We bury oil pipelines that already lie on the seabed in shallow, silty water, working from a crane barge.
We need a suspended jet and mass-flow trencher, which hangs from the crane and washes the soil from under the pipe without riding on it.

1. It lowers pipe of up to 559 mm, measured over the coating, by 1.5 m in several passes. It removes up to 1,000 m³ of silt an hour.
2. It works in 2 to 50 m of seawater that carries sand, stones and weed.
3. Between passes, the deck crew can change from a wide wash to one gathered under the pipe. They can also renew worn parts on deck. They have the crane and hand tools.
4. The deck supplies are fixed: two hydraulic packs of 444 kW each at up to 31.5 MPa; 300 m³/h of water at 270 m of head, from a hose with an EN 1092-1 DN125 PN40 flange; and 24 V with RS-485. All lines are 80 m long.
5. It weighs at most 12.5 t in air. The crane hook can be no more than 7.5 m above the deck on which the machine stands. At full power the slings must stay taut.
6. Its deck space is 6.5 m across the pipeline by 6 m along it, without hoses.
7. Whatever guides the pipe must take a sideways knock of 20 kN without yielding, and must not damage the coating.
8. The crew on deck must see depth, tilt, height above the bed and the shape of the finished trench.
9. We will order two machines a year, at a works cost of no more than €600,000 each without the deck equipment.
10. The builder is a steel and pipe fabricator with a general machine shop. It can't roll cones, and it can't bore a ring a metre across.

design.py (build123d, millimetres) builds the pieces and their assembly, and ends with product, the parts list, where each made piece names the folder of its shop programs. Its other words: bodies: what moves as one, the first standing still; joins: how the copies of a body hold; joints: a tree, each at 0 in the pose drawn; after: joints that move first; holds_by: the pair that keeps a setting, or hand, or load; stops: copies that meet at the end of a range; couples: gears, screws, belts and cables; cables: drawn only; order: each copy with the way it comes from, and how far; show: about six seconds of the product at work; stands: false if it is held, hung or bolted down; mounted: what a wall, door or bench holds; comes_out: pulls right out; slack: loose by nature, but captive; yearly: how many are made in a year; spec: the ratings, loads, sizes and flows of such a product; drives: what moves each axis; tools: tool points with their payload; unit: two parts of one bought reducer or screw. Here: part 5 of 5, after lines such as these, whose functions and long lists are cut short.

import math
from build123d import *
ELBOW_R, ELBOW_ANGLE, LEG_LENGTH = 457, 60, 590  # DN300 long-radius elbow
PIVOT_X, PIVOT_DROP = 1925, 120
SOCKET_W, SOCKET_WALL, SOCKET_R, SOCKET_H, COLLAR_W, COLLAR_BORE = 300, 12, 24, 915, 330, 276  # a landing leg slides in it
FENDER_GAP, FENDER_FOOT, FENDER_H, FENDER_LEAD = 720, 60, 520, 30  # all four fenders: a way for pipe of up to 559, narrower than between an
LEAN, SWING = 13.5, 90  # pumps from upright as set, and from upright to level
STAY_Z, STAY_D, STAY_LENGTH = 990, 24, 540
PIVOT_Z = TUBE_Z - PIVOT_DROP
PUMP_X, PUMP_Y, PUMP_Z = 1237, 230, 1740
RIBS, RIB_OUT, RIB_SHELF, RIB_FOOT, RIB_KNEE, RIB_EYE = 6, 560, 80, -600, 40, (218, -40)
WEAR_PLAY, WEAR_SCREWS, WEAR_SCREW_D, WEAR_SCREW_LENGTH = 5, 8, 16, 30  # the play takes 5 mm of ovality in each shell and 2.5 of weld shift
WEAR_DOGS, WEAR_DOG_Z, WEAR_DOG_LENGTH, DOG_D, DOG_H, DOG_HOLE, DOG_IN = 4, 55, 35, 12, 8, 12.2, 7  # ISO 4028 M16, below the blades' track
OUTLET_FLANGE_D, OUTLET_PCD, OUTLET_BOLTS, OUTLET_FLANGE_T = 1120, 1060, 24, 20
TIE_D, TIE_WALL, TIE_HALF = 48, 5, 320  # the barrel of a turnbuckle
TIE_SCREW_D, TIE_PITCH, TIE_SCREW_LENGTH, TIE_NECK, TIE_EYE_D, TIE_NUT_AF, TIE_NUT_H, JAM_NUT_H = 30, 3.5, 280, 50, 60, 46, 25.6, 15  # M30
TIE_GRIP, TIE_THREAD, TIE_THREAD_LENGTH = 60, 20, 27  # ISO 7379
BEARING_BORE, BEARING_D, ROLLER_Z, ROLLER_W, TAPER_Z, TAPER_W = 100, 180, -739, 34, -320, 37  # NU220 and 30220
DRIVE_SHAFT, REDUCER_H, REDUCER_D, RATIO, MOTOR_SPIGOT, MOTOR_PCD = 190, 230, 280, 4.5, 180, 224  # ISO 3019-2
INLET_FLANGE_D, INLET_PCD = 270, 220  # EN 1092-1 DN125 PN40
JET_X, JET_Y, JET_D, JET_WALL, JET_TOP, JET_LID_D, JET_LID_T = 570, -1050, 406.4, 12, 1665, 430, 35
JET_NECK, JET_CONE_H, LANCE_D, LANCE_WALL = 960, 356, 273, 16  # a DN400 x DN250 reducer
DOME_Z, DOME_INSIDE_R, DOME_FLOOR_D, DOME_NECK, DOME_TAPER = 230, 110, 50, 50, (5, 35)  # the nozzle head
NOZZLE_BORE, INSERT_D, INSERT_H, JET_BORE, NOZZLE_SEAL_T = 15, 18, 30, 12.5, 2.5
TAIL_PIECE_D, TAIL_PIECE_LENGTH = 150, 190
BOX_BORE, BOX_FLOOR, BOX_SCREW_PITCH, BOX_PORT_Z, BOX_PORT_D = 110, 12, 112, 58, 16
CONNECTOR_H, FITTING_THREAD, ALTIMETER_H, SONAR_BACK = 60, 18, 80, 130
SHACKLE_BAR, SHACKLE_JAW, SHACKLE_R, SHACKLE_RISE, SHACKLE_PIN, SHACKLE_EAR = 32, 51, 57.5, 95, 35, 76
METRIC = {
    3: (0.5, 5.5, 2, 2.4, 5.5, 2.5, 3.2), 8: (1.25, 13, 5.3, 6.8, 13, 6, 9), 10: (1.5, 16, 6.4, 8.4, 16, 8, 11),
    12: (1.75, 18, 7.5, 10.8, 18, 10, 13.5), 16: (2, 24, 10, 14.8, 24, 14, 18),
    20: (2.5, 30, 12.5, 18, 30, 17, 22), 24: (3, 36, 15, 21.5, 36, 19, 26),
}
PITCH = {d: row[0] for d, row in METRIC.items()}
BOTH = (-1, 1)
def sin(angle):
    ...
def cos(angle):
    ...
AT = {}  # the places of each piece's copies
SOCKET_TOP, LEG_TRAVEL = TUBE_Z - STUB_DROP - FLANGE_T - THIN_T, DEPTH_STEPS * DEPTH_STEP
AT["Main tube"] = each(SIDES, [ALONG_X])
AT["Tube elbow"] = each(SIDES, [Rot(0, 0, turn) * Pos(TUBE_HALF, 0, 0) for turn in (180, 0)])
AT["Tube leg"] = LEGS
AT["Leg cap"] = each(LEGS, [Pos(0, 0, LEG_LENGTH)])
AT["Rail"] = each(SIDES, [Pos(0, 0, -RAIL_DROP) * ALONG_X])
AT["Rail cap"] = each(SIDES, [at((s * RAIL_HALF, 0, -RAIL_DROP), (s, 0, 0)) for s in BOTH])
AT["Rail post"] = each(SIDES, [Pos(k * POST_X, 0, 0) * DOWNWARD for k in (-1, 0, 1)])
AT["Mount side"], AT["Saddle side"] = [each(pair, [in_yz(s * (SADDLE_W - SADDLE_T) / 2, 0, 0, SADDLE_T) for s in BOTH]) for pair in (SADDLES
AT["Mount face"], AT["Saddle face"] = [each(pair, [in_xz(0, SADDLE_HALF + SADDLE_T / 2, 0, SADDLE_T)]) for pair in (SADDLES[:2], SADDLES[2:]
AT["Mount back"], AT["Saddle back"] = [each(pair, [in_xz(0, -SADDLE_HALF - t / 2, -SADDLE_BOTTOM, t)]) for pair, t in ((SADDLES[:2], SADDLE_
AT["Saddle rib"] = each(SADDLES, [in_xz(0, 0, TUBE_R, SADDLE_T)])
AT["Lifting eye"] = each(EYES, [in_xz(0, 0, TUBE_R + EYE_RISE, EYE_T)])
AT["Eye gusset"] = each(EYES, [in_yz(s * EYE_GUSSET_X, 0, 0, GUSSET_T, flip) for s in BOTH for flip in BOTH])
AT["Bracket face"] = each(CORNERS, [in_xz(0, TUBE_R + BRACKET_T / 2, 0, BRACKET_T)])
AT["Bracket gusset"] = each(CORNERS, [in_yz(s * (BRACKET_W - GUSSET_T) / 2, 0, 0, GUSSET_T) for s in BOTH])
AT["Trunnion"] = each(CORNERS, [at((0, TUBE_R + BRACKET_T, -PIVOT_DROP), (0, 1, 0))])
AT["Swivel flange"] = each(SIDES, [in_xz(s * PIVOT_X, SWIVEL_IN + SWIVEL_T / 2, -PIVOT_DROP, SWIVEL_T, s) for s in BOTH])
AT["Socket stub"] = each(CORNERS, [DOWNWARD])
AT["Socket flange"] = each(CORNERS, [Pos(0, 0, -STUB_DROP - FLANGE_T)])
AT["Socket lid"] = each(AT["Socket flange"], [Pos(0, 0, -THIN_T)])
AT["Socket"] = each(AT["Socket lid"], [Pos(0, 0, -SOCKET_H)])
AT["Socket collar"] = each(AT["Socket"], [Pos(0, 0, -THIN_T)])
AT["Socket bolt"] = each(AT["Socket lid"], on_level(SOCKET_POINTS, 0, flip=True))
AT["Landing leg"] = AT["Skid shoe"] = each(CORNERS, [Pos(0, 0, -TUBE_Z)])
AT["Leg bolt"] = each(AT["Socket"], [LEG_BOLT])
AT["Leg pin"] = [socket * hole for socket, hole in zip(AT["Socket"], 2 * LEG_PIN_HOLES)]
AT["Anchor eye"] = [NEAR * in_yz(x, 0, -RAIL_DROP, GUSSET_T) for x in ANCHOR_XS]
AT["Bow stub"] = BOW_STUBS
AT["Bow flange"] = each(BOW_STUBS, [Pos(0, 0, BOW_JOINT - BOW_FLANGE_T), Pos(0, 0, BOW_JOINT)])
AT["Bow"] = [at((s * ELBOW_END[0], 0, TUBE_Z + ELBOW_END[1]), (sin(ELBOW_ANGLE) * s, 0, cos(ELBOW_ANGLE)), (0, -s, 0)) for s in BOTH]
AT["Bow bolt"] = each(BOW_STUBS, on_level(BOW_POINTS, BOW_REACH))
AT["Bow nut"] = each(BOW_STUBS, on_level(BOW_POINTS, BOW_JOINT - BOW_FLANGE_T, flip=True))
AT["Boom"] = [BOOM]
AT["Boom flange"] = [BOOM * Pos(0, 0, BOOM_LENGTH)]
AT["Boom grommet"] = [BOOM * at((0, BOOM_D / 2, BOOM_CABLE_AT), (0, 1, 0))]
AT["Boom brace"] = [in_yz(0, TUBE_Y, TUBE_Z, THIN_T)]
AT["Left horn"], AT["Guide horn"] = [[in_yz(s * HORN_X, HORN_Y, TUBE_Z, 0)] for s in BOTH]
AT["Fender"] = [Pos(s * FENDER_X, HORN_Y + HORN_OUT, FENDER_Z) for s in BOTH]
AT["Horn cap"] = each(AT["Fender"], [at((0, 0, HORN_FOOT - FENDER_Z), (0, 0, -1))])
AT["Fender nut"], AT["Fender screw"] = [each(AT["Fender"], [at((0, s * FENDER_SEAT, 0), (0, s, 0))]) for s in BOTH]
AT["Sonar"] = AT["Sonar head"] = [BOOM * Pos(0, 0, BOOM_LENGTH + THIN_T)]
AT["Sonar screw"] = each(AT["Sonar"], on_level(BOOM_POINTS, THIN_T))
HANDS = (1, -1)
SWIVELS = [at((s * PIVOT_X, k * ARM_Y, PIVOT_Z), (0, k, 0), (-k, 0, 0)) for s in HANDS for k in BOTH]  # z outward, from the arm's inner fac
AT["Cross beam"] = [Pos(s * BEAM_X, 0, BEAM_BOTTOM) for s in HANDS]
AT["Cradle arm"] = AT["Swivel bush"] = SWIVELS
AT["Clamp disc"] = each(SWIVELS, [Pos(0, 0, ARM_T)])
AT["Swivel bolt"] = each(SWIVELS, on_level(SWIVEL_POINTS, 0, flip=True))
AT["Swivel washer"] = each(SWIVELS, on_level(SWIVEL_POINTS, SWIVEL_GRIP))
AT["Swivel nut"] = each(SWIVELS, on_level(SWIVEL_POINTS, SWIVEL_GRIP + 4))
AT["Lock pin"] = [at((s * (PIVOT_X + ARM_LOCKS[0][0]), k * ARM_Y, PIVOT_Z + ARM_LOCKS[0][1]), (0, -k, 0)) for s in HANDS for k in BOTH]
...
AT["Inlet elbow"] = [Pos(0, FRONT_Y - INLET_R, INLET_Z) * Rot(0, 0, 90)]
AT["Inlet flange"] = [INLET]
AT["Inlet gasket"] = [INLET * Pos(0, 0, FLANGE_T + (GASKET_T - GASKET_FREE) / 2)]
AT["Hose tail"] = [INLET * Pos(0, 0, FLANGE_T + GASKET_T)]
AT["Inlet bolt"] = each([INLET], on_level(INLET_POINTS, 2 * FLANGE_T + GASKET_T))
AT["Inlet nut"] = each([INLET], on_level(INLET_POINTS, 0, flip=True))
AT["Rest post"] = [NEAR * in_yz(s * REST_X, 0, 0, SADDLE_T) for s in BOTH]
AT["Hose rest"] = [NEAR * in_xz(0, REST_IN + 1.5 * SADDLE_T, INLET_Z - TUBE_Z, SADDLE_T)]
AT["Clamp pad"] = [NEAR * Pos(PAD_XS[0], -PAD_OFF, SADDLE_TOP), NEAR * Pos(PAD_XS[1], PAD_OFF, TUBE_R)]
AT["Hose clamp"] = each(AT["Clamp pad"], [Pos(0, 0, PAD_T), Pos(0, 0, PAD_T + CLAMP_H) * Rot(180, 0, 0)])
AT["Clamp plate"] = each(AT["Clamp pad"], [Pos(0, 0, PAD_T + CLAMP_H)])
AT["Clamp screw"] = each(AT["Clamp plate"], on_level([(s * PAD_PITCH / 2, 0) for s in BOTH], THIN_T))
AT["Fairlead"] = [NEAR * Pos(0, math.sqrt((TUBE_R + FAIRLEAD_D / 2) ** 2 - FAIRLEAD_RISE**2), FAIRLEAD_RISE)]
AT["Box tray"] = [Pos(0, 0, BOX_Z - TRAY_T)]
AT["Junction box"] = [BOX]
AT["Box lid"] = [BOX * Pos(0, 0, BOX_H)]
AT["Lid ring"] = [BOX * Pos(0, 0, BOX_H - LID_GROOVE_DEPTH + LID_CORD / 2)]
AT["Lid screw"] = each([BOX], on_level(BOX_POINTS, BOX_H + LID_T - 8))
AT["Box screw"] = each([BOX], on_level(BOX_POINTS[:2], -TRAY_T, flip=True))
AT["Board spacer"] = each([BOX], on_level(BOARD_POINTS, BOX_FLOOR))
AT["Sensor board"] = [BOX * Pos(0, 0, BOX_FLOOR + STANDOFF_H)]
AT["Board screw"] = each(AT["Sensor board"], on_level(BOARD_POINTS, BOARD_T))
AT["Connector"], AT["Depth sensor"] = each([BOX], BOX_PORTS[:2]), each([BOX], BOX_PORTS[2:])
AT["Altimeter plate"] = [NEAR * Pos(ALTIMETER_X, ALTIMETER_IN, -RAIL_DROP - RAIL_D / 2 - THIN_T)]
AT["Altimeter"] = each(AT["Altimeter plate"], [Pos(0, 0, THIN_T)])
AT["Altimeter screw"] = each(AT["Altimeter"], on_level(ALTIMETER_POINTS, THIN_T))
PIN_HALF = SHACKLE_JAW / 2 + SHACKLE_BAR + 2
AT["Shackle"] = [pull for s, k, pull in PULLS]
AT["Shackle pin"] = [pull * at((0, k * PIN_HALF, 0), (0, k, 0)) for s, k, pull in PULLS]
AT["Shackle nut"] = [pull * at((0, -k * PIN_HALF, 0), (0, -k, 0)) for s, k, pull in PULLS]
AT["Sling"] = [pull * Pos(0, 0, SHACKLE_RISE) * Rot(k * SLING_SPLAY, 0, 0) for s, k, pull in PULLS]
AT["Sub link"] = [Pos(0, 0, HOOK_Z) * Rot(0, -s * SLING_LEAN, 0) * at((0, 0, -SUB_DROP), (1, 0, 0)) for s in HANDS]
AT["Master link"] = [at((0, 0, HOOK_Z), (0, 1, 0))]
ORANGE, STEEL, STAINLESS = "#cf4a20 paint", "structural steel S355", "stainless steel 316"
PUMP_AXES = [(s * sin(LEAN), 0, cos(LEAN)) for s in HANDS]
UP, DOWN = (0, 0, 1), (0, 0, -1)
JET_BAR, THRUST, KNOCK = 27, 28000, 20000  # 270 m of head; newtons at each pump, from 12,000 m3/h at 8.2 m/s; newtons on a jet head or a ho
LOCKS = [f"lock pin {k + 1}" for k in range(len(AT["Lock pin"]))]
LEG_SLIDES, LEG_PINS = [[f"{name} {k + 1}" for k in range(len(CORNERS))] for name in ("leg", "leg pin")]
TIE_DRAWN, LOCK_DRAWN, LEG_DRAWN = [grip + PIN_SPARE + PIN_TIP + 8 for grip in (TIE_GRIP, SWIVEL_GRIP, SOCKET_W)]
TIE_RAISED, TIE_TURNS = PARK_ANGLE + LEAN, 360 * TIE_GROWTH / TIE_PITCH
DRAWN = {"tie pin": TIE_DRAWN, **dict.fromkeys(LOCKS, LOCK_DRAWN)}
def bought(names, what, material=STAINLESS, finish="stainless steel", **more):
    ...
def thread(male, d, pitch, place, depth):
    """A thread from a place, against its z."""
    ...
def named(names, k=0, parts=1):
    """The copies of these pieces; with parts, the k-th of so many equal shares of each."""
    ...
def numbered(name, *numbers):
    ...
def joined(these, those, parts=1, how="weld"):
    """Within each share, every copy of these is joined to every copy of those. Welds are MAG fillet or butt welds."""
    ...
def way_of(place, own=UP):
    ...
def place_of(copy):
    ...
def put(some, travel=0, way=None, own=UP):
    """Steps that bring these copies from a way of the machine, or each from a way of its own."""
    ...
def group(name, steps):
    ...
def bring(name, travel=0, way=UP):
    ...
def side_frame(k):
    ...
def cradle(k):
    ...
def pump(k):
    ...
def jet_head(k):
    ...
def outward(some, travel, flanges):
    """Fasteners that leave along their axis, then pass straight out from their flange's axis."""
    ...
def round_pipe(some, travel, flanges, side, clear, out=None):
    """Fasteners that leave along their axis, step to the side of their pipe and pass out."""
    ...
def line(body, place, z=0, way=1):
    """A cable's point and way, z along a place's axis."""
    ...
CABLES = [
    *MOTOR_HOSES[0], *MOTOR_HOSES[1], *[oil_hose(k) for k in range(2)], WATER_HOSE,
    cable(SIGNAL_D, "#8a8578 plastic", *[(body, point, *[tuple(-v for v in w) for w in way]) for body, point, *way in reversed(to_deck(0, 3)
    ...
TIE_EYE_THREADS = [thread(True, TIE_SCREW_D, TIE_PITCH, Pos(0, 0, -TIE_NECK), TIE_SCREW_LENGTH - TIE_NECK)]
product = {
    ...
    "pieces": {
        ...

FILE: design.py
        **bought("Hose end", "hose end SAE J518 code 62, 1 1/4 inch flange on a DN38 stem, 42 MPa, with its O-ring"),
        **bought("Hose tail", "flanged hose tail DN125 PN40 with crimped sleeve", STEEL, "#55524a paint"),
        **bought("Hose clamp", "four-line hose clamp in two shells, heavy series", "PP", "black plastic"),
        **bought("Nozzle insert", "tungsten carbide nozzle insert 18 x 30, bore 12.5", "tungsten carbide", "dark grey", grams=50),
        **bought("Nozzle seal", "bonded seal G3/4, 27 x 35 x 2.5, stainless with an NBR lip"),
        **bought("Stay screw", "ball-point jack screw M24 x 540", threads=[thread(True, STAY_D, PITCH[STAY_D], Pos(), STAY_LENGTH - STAY_D / 2)]),
        **bought("Tie pin, Park pin", "ball-lock pin 25 x 70"),
        **bought("Leg pin", "ball-lock pin 25 x 310"),
        **bought("Tie eye", "forged turnbuckle eye M30 x 280 for a 25 mm pin, right-hand", finish="dark grey", threads=TIE_EYE_THREADS),
        **bought("Left tie eye", "forged turnbuckle eye M30 x 280 for a 25 mm pin, left-hand", finish="dark grey", threads=TIE_EYE_THREADS),
        **bought("Barrel nut", "plain hexagon nut M30, right-hand", STEEL, ORANGE, threads=[thread(False, TIE_SCREW_D, TIE_PITCH, Pos(0, 0, TIE_NUT_H), TIE_NUT_H)]),
        **bought("Left barrel nut", "plain hexagon nut M30, left-hand", STEEL, ORANGE, threads=[thread(False, TIE_SCREW_D, TIE_PITCH, Pos(0, 0, TIE_NUT_H), TIE_NUT_H)]),
        **bought("Jam nut", "thin hexagon nut M30", finish="dark grey", threads=[thread(False, TIE_SCREW_D, TIE_PITCH, Pos(0, 0, JAM_NUT_H), JAM_NUT_H)]),
        **bought("Lock pin", "ball-lock pin 25 x 120, 315 kN in single shear"),
        **bought("Anode", "bolt-on aluminium anode 4 kg", "aluminium A356", "aluminium"),
        **bought("Fender", "polyurethane fender sleeve 250 x 168 x 520", "TPU", "#d9a520 plastic"),
        **bought("Jet fender", "slit polyurethane fender sleeve 420 x 273 x 520", "TPU", "#d9a520 plastic"),
        **bought("Fender band", "stainless band clamp 32 x 1 with buckle", flexible=True),
        **bought("Sonar", "profiling sonar 675 kHz 24 V 5 W RS-485, with stepper motor", STAINLESS, ORANGE, grams=2200),
        **bought("Sonar head", "profiling sonar 675 kHz 24 V 5 W RS-485, with stepper motor", "acetal (POM)", ORANGE, grams=400),
        **bought("Altimeter", "echo altimeter 500 kHz 24 V 2 W RS-485", "acetal (POM)", "black plastic", grams=1100),
        **bought("Depth sensor", "pressure sensor 10 bar 24 V 4-20 mA, M16x1.5 with O-ring", grams=200, threads=[thread(True, BOX_PORT_D, 1.5, Pos(), FITTING_THREAD)]),
        **bought("Connector", "wet-mate bulkhead connector 4-pin 5 A, M16x1.5 with O-ring and keyed plug", STAINLESS, "black rubber", grams=120, threads=[thread(True, BOX_PORT_D, 1.5, Pos(), FITTING_THREAD)]),
        **bought("Board spacer", "spacer 6 x 3.2 x 10", "PA6", "white plastic"),
        **bought("Master link, Sub link, Sling, Shackle", "four-leg wire rope bridle 28 mm, 20 t, with 12 t bow shackles", "alloy steel 42CrMo4", "#2b2926 paint"),
        **bought("Shackle pin", "shackle bolt 35 mm, 12 t", "alloy steel 42CrMo4", "#2b2926 paint", threads=[thread(True, SHACKLE_PIN, 4, Pos(0, 0, -2 * PIN_HALF), 32)]),
        **bought("Shackle nut", "shackle nut 35 mm with cotter", "alloy steel 42CrMo4", "#2b2926 paint", threads=[thread(False, SHACKLE_PIN, 4, Pos(0, 0, 24), 24)]),
        # Stainless screws are A4-80. Every screw and plain nut is set with threadlocker, and the taper fittings with thread sealant.
        **bought("Set screw", "ISO4026 M12x16", "alloy steel 42CrMo4", "blackened steel"),
        **bought("Deck dowel", "ISO2338 16x45"),
        **bought("Screen bolt", "ISO4017 M10x16"),
        **bought("Anode bolt", "ISO4017 M12x20"),
        **bought("Wear screw", "ISO4026 M16x30"),
        **bought("Wear dog", "dog-point set screw ISO 4028 M16x35", threads=[thread(True, WEAR_SCREW_D, PITCH[WEAR_SCREW_D], Pos(), WEAR_DOG_LENGTH - DOG_H)]),
        **bought("Wear nut", "ISO4035 M16"),
        **bought("Socket bolt", "ISO4017 M16x35"),
        **bought("Axial bolt", "ISO4017 M16x45"),
        **bought("Bow bolt", "ISO4017 M16x60"),
        **bought("Branch bolt", "ISO4017 M16x70"),
        **bought("Leg bolt", "ISO4017 M20x25"),
        **bought("Outlet bolt, Jet bolt", "ISO4017 M20x45"),
        **bought("Deck bolt", "ISO4017 M20x50"),
        **bought("Swivel bolt", "ISO4017 M24x140"),
        **bought("Inlet bolt", "ISO4017 M24x80"),
        **bought("Bow nut, Branch nut", "ISO4032 M16"),
        **bought("Swivel nut, Stay nut, Inlet nut", "ISO4032 M24"),
        **bought("Tie nut", "self-locking nut ISO 7042 M20", threads=[thread(False, TIE_THREAD, PITCH[TIE_THREAD], Pos(0, 0, METRIC[TIE_THREAD][3]), METRIC[TIE_THREAD][3])]),
        **bought("Tie bolt", "shoulder screw ISO 7379 25 x 60, M20", threads=[thread(True, TIE_THREAD, PITCH[TIE_THREAD], Pos(0, 0, -TIE_GRIP), TIE_THREAD_LENGTH)]),
        **bought("Cap screw", "ISO4762 M10x30"),
        **bought("Gland screw", "ISO4762 M10x45"),
        **bought("Clamp screw", "ISO4762 M12x110"),
        **bought("Fender screw", "ISO4762 M12x220"),
        **bought("Fender nut", "ISO4032 M12"),
        **bought("Housing screw, Port screw", "ISO4762 M12x45"),
        **bought("Radial screw", "ISO4762 M16x200"),
        **bought("Reducer screw", "ISO4762 M16x50"),
        **bought("Board screw", "ISO4762 M3x16"),
        **bought("Service screw", "ISO4762 M8x30"),
        **bought("Lid screw, Sonar screw, Can screw, Box screw, Altimeter screw", "ISO4762 M8x20"),
        **bought("Swivel washer", "ISO7089 M24"),
    },
    "bodies": {
        "frame": named("Main tube"),
        **{
            f"{hand} cradle": named(
                "Cross beam, Cradle arm, Swivel bush, Clamp disc, Swivel bolt, Swivel washer, Swivel nut, Deck, Deck cheek, Block end, Block side, Block top, Stay screw, Jack nut, Stay nut, "
                "Anode, Anode bolt, Deck dowel, Deck bolt, Drum cone, Drum rim, Drum ring, Drum rib, Screen bar, Mesh panel, Seat flange, Casing, Wear ring, Casing flange, Wear screw, Wear dog, Wear nut, Foot ring, "
                "Head ring, Head seal, Oil nipple, Bleed plug, Screen, Screen bolt, Can shelf, Compensator, Can screw, Tie lug, Outlet flange, Outlet bolt, Outlet cone, Tail cone, "
                "Bearing housing, Bearing cap, Bearing shim, Seal housing, Roller outer, Taper cup, Seal seat, Lip seal, Housing ring, Gland ring, Housing screw, Cap screw, "
                "Gland screw, Way plug, Gland union, Service line, Block union, Service block, Service screw, Sump plug, Grease nipple, Hose end, Port screw, Drain nipple", k, 2) + named(own)
            for k, (hand, own) in enumerate([("right", "Long column, Right vane, Radial motor, Radial screw"), ("left", "Short column, Left vane, Reducer case, Reducer screw, Reducer plug, Axial motor, Axial bolt, Tie bolt, Tie nut")])},
        **{
            f"{hand} rotor": named("Pump shaft, Hub key, Roller inner, Taper cone, Locknut, Seal head, Seal sleeve, Hub washer, Hub nut, Coupling hub, Coupling key, Set screw", k, 2) + named(own)
            for k, (hand, own) in enumerate([("right", "Right impeller, Long coupling, Radial rotor"), ("left", "Left impeller, Coupling, Reducer carrier")])},
        "left motor shaft": named("Axial rotor, Reducer sun"),
        "sonar head": named("Sonar head"),
        "tie heel": named("Left tie eye"),
        "tie rod": named("Tie rod, Barrel nut, Left barrel nut"),
        "tie end": named("Tie eye, Jam nut"),
        "tie pin": named("Tie pin"),
        "park pin": named("Park pin"),
        **{lock: [pin] for lock, pin in zip(LOCKS + LEG_PINS, named("Lock pin, Leg pin"))},
        **{leg: named("Landing leg, Skid shoe", k, 4) for k, leg in enumerate(LEG_SLIDES)},
    },
    "joins": [
        *joined("Tube elbow, Rail post, Saddle rib, Lifting eye, Eye gusset, Bracket face, Bracket gusset, Socket stub", "Main tube", 2),
        *joined("Tube elbow, Leg cap, Bow stub", "Tube leg", 4), *joined("Rail post, Rail cap", "Rail", 2),
        *[[side, copy, "weld"] for k, side in enumerate(named("Mount side, Saddle side"))
          for copy in (f"Main tube-{k // 4 + 1}", named("Mount face, Saddle face")[k // 2], named("Mount back, Saddle back")[k // 2], f"Saddle rib-{k // 2 + 1}")],
        *[[copy, "Rail-1", "weld"] for copy in named("Mount side, Anchor eye")], *joined("Eye gusset", "Lifting eye", 4),
        *joined("Bracket gusset, Trunnion", "Bracket face", 4), *joined("Swivel flange", "Trunnion", 4),
        *joined("Socket flange", "Socket stub", 4), *joined("Socket lid, Socket collar", "Socket", 4), *joined("Skid shoe", "Landing leg", 4),
        *[[flange, stub, "weld"] for flange, stub in zip(named("Bow flange")[::2], named("Bow stub"))],
        *[[flange, bow, "weld"] for flange, bow in zip(named("Bow flange")[1::2], numbered("Bow", 1, 2, 2, 1))],
        ["Clamp pad-1", "Saddle rib-2", "weld"], ["Clamp pad-2", "Main tube-1", "weld"], *[[post, "Main tube-1", "weld"] for post in named("Rest post")], *joined("Rest post", "Hose rest"),
        ["Fairlead-1", "Main tube-1", "weld"], ["Box tray-1", "Mount face-1", "weld"], ["Altimeter plate-1", "Rail-1", "weld"],
        ["Boom-1", "Main tube-2", "weld"], *joined("Boom flange, Boom brace", "Boom"), ["Boom brace-1", "Rail post-5", "weld"],
        ["Left horn-1", "Saddle back-2", "weld"], ["Guide horn-1", "Saddle back-1", "weld"], ["Horn cap-1", "Left horn-1", "weld"], ["Horn cap-2", "Guide horn-1", "weld"],
        *joined("Boom grommet", "Boom", 1, "press"),
        *joined("Cradle arm, Deck, Deck cheek, Block end, Jack nut", "Cross beam", 2), *joined("Deck cheek", "Deck", 2), *joined("Block side, Block top", "Deck cheek, Block end", 4),
        *joined("Clamp disc", "Cradle arm", 4), *joined("Swivel bush", "Cradle arm", 4, "press"), *joined("Deck dowel", "Deck", 2, "press"),
        *joined("Casing, Drum rib, Mesh panel", "Seat flange", 2), *joined("Casing flange", "Casing", 2), *joined("Drum rib, Mesh panel, Drum cone", "Drum ring", 2),
        *joined("Drum rim, Tie lug", "Drum cone", 2), *joined("Screen bar", "Drum rib", 2 * RIBS), *joined("Screen bar", "Drum rim", 2),
        *[[copy, column, "weld"] for k, column in enumerate(named("Long column, Short column")) for copy in named("Drum rib, Foot ring, Head ring, Can shelf", k, 2)],
        *[[vane, cone, "weld"] for k, hand in enumerate(("Right vane", "Left vane")) for vane in named(hand) for cone in named("Outlet cone, Tail cone", k, 2)],
        *joined("Outlet flange", "Outlet cone", 2), *joined("Barrel nut, Left barrel nut", "Tie rod"),
        *joined("Gland union, Block union", "Service line", 4, "crimp"),  # by their cutting rings
        *joined("Roller inner, Taper cone", "Pump shaft", 2, "press"), *joined("Roller outer, Taper cup", "Bearing housing", 2, "press"),
        *joined("Seal seat, Lip seal", "Seal housing", 2, "press"), *joined("Seal head", "Pump shaft", 2, "press"),  # the face seal grips by its own O-rings, sprung between two shoulders
        *joined("Jet lid, Jet cone, Jet rib", "Jet shell", 2), *joined("Jet cone, Nozzle head", "Jet lance", 2), *joined("Jet base", "Jet rib", 2), *joined("Jet leg", "Jet lid", 2),
        *joined("Jet lance, Fender band", "Jet fender", 2, "clamp"),
        *[[flange, leg, "weld"] for flange, leg in zip(named("Branch flange")[1::2], named("Jet leg"))],
        *[[flange, header, "weld"] for flange, header in zip(named("Branch flange")[::2], ["Front header-1", "Rear header-1", "Front header-2", "Rear header-1"])],
        *joined("Front header, Riser cap, Inlet elbow", "Riser"), *joined("Link pipe", "Front header", 2), *joined("Link pipe", "Rear header"), *joined("Inlet flange", "Inlet elbow"),
        *joined("Sling", "Shackle", 4, "linked"), *joined("Sling", "Sub link", 2, "linked"), *joined("Sub link", "Master link", 1, "linked"),
        *joined("Nozzle insert", "Nozzle", len(AT["Nozzle"]), "glue"),
    ],
    "joints": [
        # The pumps dig leaning or upright. Level, stopped and one at a time, a pump is serviced: outlet, impeller, wear ring and cartridge are drawn out inboard.
        # With both level, the cones and vanes stay on, and the horizontal layout's down-turned tee (620 x 1300 inside) goes into the 654 between their lips; it is no part of this layout
        *[{"name": f"{hand} cradle", "type": "hinge", "on": "frame", "moves": f"{hand} cradle", "at": (s * PIVOT_X, 0, PIVOT_Z), "axis": (0, s, 0), "range": [-LEAN, SWING - LEAN],
           "after": {**DRAWN, "tie rod": TIE_RAISED}, "holds_by": [f"Clamp disc-{2 - s}", f"Swivel flange-{(3 + s) // 2}"]} for hand, s in zip(("right", "left"), HANDS)],
        *[{"name": f"{hand} impeller", "type": "hinge", "on": f"{hand} cradle", "moves": f"{hand} rotor", "at": tuple(pumps_at(TAPER_Z)[k].position), "axis": PUMP_AXES[k]}
          for k, hand in enumerate(("right", "left"))],
        {"name": "left motor", "type": "hinge", "on": "left cradle", "moves": "left motor shaft", "at": tuple(AT["Axial rotor"][0].position), "axis": PUMP_AXES[1]},
        {"name": "sonar", "type": "hinge", "on": "frame", "moves": "sonar head", "at": line("frame", AT["Sonar"][0], 110)[1], "axis": (0, 1, 0)},
        {"name": "tie pin", "type": "slide", "on": "right cradle", "moves": "tie pin", "at": (TIE_X, PUMP_Y, TIE_Z), "axis": (0, 1, 0), "range": [0, TIE_DRAWN], "comes_out": True},
        *[{"name": lock, "type": "slide", "on": f"{hand} cradle", "moves": lock, "at": tuple(place.position), "axis": way_of(place), "range": [0, LOCK_DRAWN], "comes_out": True}
          for lock, hand, place in zip(LOCKS, ("right", "right", "left", "left"), AT["Lock pin"])],
        {"name": "park pin", "type": "slide", "on": "left cradle", "moves": "park pin", "at": tuple(AT["Park pin"][0].position), "axis": (0, 1, 0), "range": [0, TIE_DRAWN], "comes_out": True},
        {"name": "tie rod", "type": "hinge", "on": "left cradle", "moves": "tie heel", "at": (-TIE_X, PUMP_Y, TIE_Z), "axis": (0, -1, 0), "slack": True, "holds_by": "hand",
         "after": {"tie pin": TIE_DRAWN, "park pin": TIE_DRAWN}},  # a hand swings it from the tie pin to the park pin
        {"name": "tie barrel", "type": "screw", "on": "tie heel", "moves": "tie rod", "at": (-TIE_HALF, PUMP_Y, TIE_Z), "axis": (1, 0, 0), "pitch": -TIE_PITCH, "range": [-TIE_TURNS, 0],
         "after": {"tie pin": TIE_DRAWN, "tie rod": TIE_RAISED}},
        {"name": "tie end", "type": "screw", "on": "tie rod", "moves": "tie end", "at": (TIE_HALF, PUMP_Y, TIE_Z), "axis": (1, 0, 0), "pitch": TIE_PITCH, "range": [0, TIE_TURNS],
         "after": {"tie pin": TIE_DRAWN, "tie rod": TIE_RAISED}},
        *[{"name": pin, "type": "slide", "on": "frame", "moves": pin, "at": tuple(place.position), "axis": way_of(place), "range": [0, LEG_DRAWN], "comes_out": True}
          for pin, place in zip(LEG_PINS, AT["Leg pin"])],
        *[{"name": leg, "type": "slide", "on": "frame", "moves": leg, "at": tuple(AT["Socket"][k].position), "axis": UP, "range": [0, LEG_TRAVEL],
           "after": {LEG_PINS[k]: LEG_DRAWN}, "holds_by": named("Leg pin, Landing leg", k, 4)} for k, leg in enumerate(LEG_SLIDES)],
    ],
    "stops": [
        *[{"joint": f"{hand} cradle", "at": end, "between": [f"Swivel bolt-{4 - 3 * s}", f"Swivel flange-{(3 + s) // 2}"]} for hand, s in zip(("right", "left"), HANDS) for end in (-LEAN, SWING - LEAN)],
        *[{"joint": leg, "at": end, "between": named(f"Landing leg, {stop}", k, 4)} for k, leg in enumerate(LEG_SLIDES) for end, stop in ((0, "Leg bolt"), (LEG_TRAVEL, "Socket lid"))],
    ],
    "couples": [{"follows": "left motor", "drive": "left impeller", "ratio": RATIO, "between": ["Reducer sun-1", "Reducer carrier-1"], "unit": True}],
    "drives": [  # at 465 rpm an impeller lifts 12,000 m3/h by 3.4 m and takes 160 kW; the peaks are those at 31.5 MPa, as a motor stalls and its hoses lose nothing
        {"joint": "right impeller", "by": ["Radial motor-1", "Radial rotor-1"], "rated": 3300, "peak": 4500, "speed": 2790, "brake": False},
        {"joint": "left impeller", "by": ["Axial motor-1", "Axial rotor-1"], "rated": 3300, "peak": 3700, "speed": 2790, "brake": False},
        {"joint": "sonar", "by": ["Sonar-1", "Sonar head-1"], "rated": 0.2, "peak": 0.3, "speed": 90, "brake": False},
    ],
    "tools": [{"on": cone, "at": tuple(place_of(cone).position), "payload_kg": 0} for cone in named("Outlet cone")],  # the tool is the stream; nothing is carried

    "cables": CABLES,
    "order": [
        *group("near frame", side_frame(0)), *group("far frame", side_frame(1)), *group("right cradle", cradle(0)), *group("left cradle", cradle(1)), *pump(0), *pump(1),
        *[step for k, nozzle in enumerate(named("Nozzle")) for step in group(nozzle.lower(), put([nozzle]) + put(named("Nozzle insert, Nozzle seal", k, len(AT["Nozzle"])), 70))],
        *group("jet head 0", jet_head(0)), *group("jet head 1", jet_head(1)),
        *group("manifold", put(named("Riser")) + put(named("Riser cap"), 30, DOWN) + put(named("Front header"), 100) + put(named("Link pipe"), 100) + put(named("Rear header"), 100, (0, 1, 0))
               + put(named("Branch flange")[::2], 40) + put(named("Inlet elbow"), 100, UP) + put(named("Inlet flange"), 40)),
        *group("box", put(named("Junction box")) + put(named("Board spacer"), 100) + put(named("Sensor board"), 100) + put(named("Board screw"), 100) + put(named("Connector, Depth sensor"), 30)
               + put(named("Lid ring"), 20) + put(named("Box lid"), 30) + put(named("Lid screw"), 30)),
        *[step for k in range(4) for step in group(f"socket {k}", put(named("Socket", k, 4)) + put(named("Socket lid", k, 4), 30) + put(named("Socket collar", k, 4), 30, DOWN))],
        *[step for k in range(4) for step in group(f"leg {k}", put(named("Landing leg", k, 4)) + put(named("Skid shoe", k, 4), 100, DOWN))],
        *[step for k, ends in enumerate(((2, 8), (4, 6))) for step in group(f"bow {k}", put(named("Bow", k, 2)) + put(numbered("Bow flange", *ends), 40, own=DOWN))],
        *[step for k in range(2) for step in group(f"stay {k}", put(named("Stay screw", k, 2)) + put(named("Stay nut", k, 2), STAY_LENGTH, own=DOWN))],
        *group("tie end", put(named("Tie eye")) + put(named("Jam nut"), 120, own=DOWN)),
        *group("tie", put(named("Tie rod")) + put(named("Barrel nut, Left barrel nut"), 30) + put(named("Left tie eye"), 100) + bring("tie end", 100, (1, 0, 0))),
        *group("jets", bring("manifold") + put(named("Branch gasket"), 30) + bring("jet head 0", 100, (1, 0, 0)) + bring("jet head 1", 100, (-1, 0, 0))
               + round_pipe(named("Branch bolt"), 85, JOINTS, (1, 0, 0), 80, (0, 0, 400)) + round_pipe(named("Branch nut"), 22, JOINTS, (1, 0, 0), 80, (0, 0, 400))),
        *group("jet frame", bring("near frame") + put(named("Altimeter"), 900) + put(named("Altimeter screw"), 900) + bring("jets", 900, (0, 1, 0)) + put(named("Jet bolt"), 55)),
        *bring("far frame"), *bring("right cradle", 200, (0, -1, 0)), *bring("left cradle", 200, (0, -1, 0)), *bring("jet frame", 900, (0, -1, 0)),
        *[{"put": [bolt], "path": [way_of(place_of(bolt), (0, 0, 160)), (s * 600, 0, 0)]} for k, s in enumerate(HANDS) for bolt in named("Swivel bolt", k, 2)],
        *outward(named("Swivel washer"), 32, SWIVELS), *outward(named("Swivel nut"), 28, SWIVELS), *put(named("Lock pin"), LOCK_DRAWN + 15),
        *bring("right pump", 1800, PUMP_AXES[0]), *bring("left pump", 1800, PUMP_AXES[1]), *put(named("Deck bolt"), 55),
        *bring("stay 0", STAY_LENGTH, (1, 0, 0)), *bring("stay 1", STAY_LENGTH, (-1, 0, 0)),
        *bring("tie", 900), *put(named("Tie pin, Park pin, Tie bolt"), TIE_DRAWN), *put(named("Tie nut"), 40),
        *[step for k in range(4) for step in bring(f"socket {k}", 100, DOWN)], *put(named("Socket bolt"), SOCKET_H + 30),
        *[step for k in range(4) for step in bring(f"leg {k}", SOCKET_H + 30, DOWN)], *put(named("Leg bolt"), 35), *put(named("Leg pin"), LEG_DRAWN),
        *[step for k, s in enumerate(BOTH) for step in bring(f"bow {k}", 300, (s * cos(ELBOW_ANGLE), 0, -sin(ELBOW_ANGLE)))],
        *[step for name, travel in (("Bow bolt", 72), ("Bow nut", 25)) for k, s in enumerate((-1, 1, 1, -1))
          for step in round_pipe(named(name, k, 4), travel, AT["Bow flange"], (1, 0, 0), 85, (400 * s * sin(ELBOW_ANGLE), 0, 400 * cos(ELBOW_ANGLE)))],
        *put(named("Anode"), 60, DOWN), *put(named("Anode bolt"), 30), *put(named("Fender"), FENDER_H, DOWN), *put(named("Fender screw"), 240), *round_pipe(named("Fender nut"), 60, AT["Fender nut"], (1, 0, 0), 5, (0, 0, -400)),
        *put(named("Boom grommet"), 30), *put(named("Sonar, Sonar head"), 160), *put(named("Sonar screw"), 30),
        *bring("box", 50), *put(named("Box screw"), 30), *put(named("Hose clamp")[::2], 50, UP), *put(named("Hose clamp")[1::2], 50, UP),
        *put(named("Clamp plate"), 50), *put(named("Clamp screw"), 120),
        *put(named("Inlet gasket"), 30), *put(named("Hose tail"), 300, UP), *put(named("Inlet bolt"), 260), *round_pipe(named("Inlet nut"), 30, [INLET], (1, 0, 0), 130, (0, 0, 400)),
        *put(named("Master link, Sub link, Sling, Shackle"), 200, UP), *put(named("Shackle pin"), 170), *put(named("Shackle nut"), 40),
    ],
    "show": [
        {"move": {"right impeller": 720, "left impeller": -720, "sonar": 360}, "seconds": 2.4, "steady": True},
        {"move": {**DRAWN, "park pin": TIE_DRAWN, **dict.fromkeys(LEG_PINS, LEG_DRAWN)}, "seconds": 0.3},
        {"move": {"tie rod": TIE_RAISED, **dict.fromkeys(LEG_SLIDES, LEG_TRAVEL)}, "seconds": 0.5},
        {"move": dict.fromkeys(["park pin", *LEG_PINS], 0), "seconds": 0.2},
        {"move": {"right cradle": SWING - LEAN, "left cradle": -LEAN}, "seconds": 0.8},
        {"move": {"right cradle": -LEAN, "left cradle": SWING - LEAN}, "seconds": 1},
        {"move": {"right cradle": 0, "left cradle": 0}, "seconds": 0.8},
        {"move": {"park pin": TIE_DRAWN, **dict.fromkeys(LEG_PINS, LEG_DRAWN)}, "seconds": 0.2},
        {"move": dict.fromkeys(["tie rod", *LEG_SLIDES], 0), "seconds": 0.5},
        {"move": dict.fromkeys([*DRAWN, "park pin", *LEG_PINS], 0), "seconds": 0.3},
    ],
    "stands": False,
    "mounted": ["Master link-1"],  # it hangs on the barge crane's hook
    "spec": {
        "grams": 10_000_000,
        "volts": 24,
        "mates": [["Inlet flange-1", f"PCD {INLET_PCD}"], ["Nozzle head-1", "G3/4"], ["Outlet flange-1", f"PCD {OUTLET_PCD}"]],
        "flows": [
            {"of": "water", "bar": JET_BAR, "in": line("frame", AT["Hose tail"][0], TAIL_PIECE_LENGTH - 20)[1], "out": line("frame", AT["Nozzle insert"][k], 5)[1], "bore": JET_BORE}
            for k in (0, -1)],
        "loads": [
            *[{"in": shell, "bar": JET_BAR} for shell in named("Jet shell, Jet lance, Nozzle head, Riser")],
            {"on": "Nozzle head-1", "newtons": KNOCK, "way": (0, 1, 0), "at": (JET_X, JET_Y, DOME_Z - LANCE_D / 4)},  # a brush with a boulder
            *[{"on": horn, "newtons": KNOCK, "way": way, "at": tuple(fender.position)} for horn, fender in zip(named("Left horn, Guide horn"), AT["Fender"]) for way in ((1, 0, 0), (0, 1, 0))],
            *[{"on": f"{hand} impeller-1", "newtons": THRUST, "way": axis} for hand, axis in zip(("Right", "Left"), PUMP_AXES)]],
    },
}
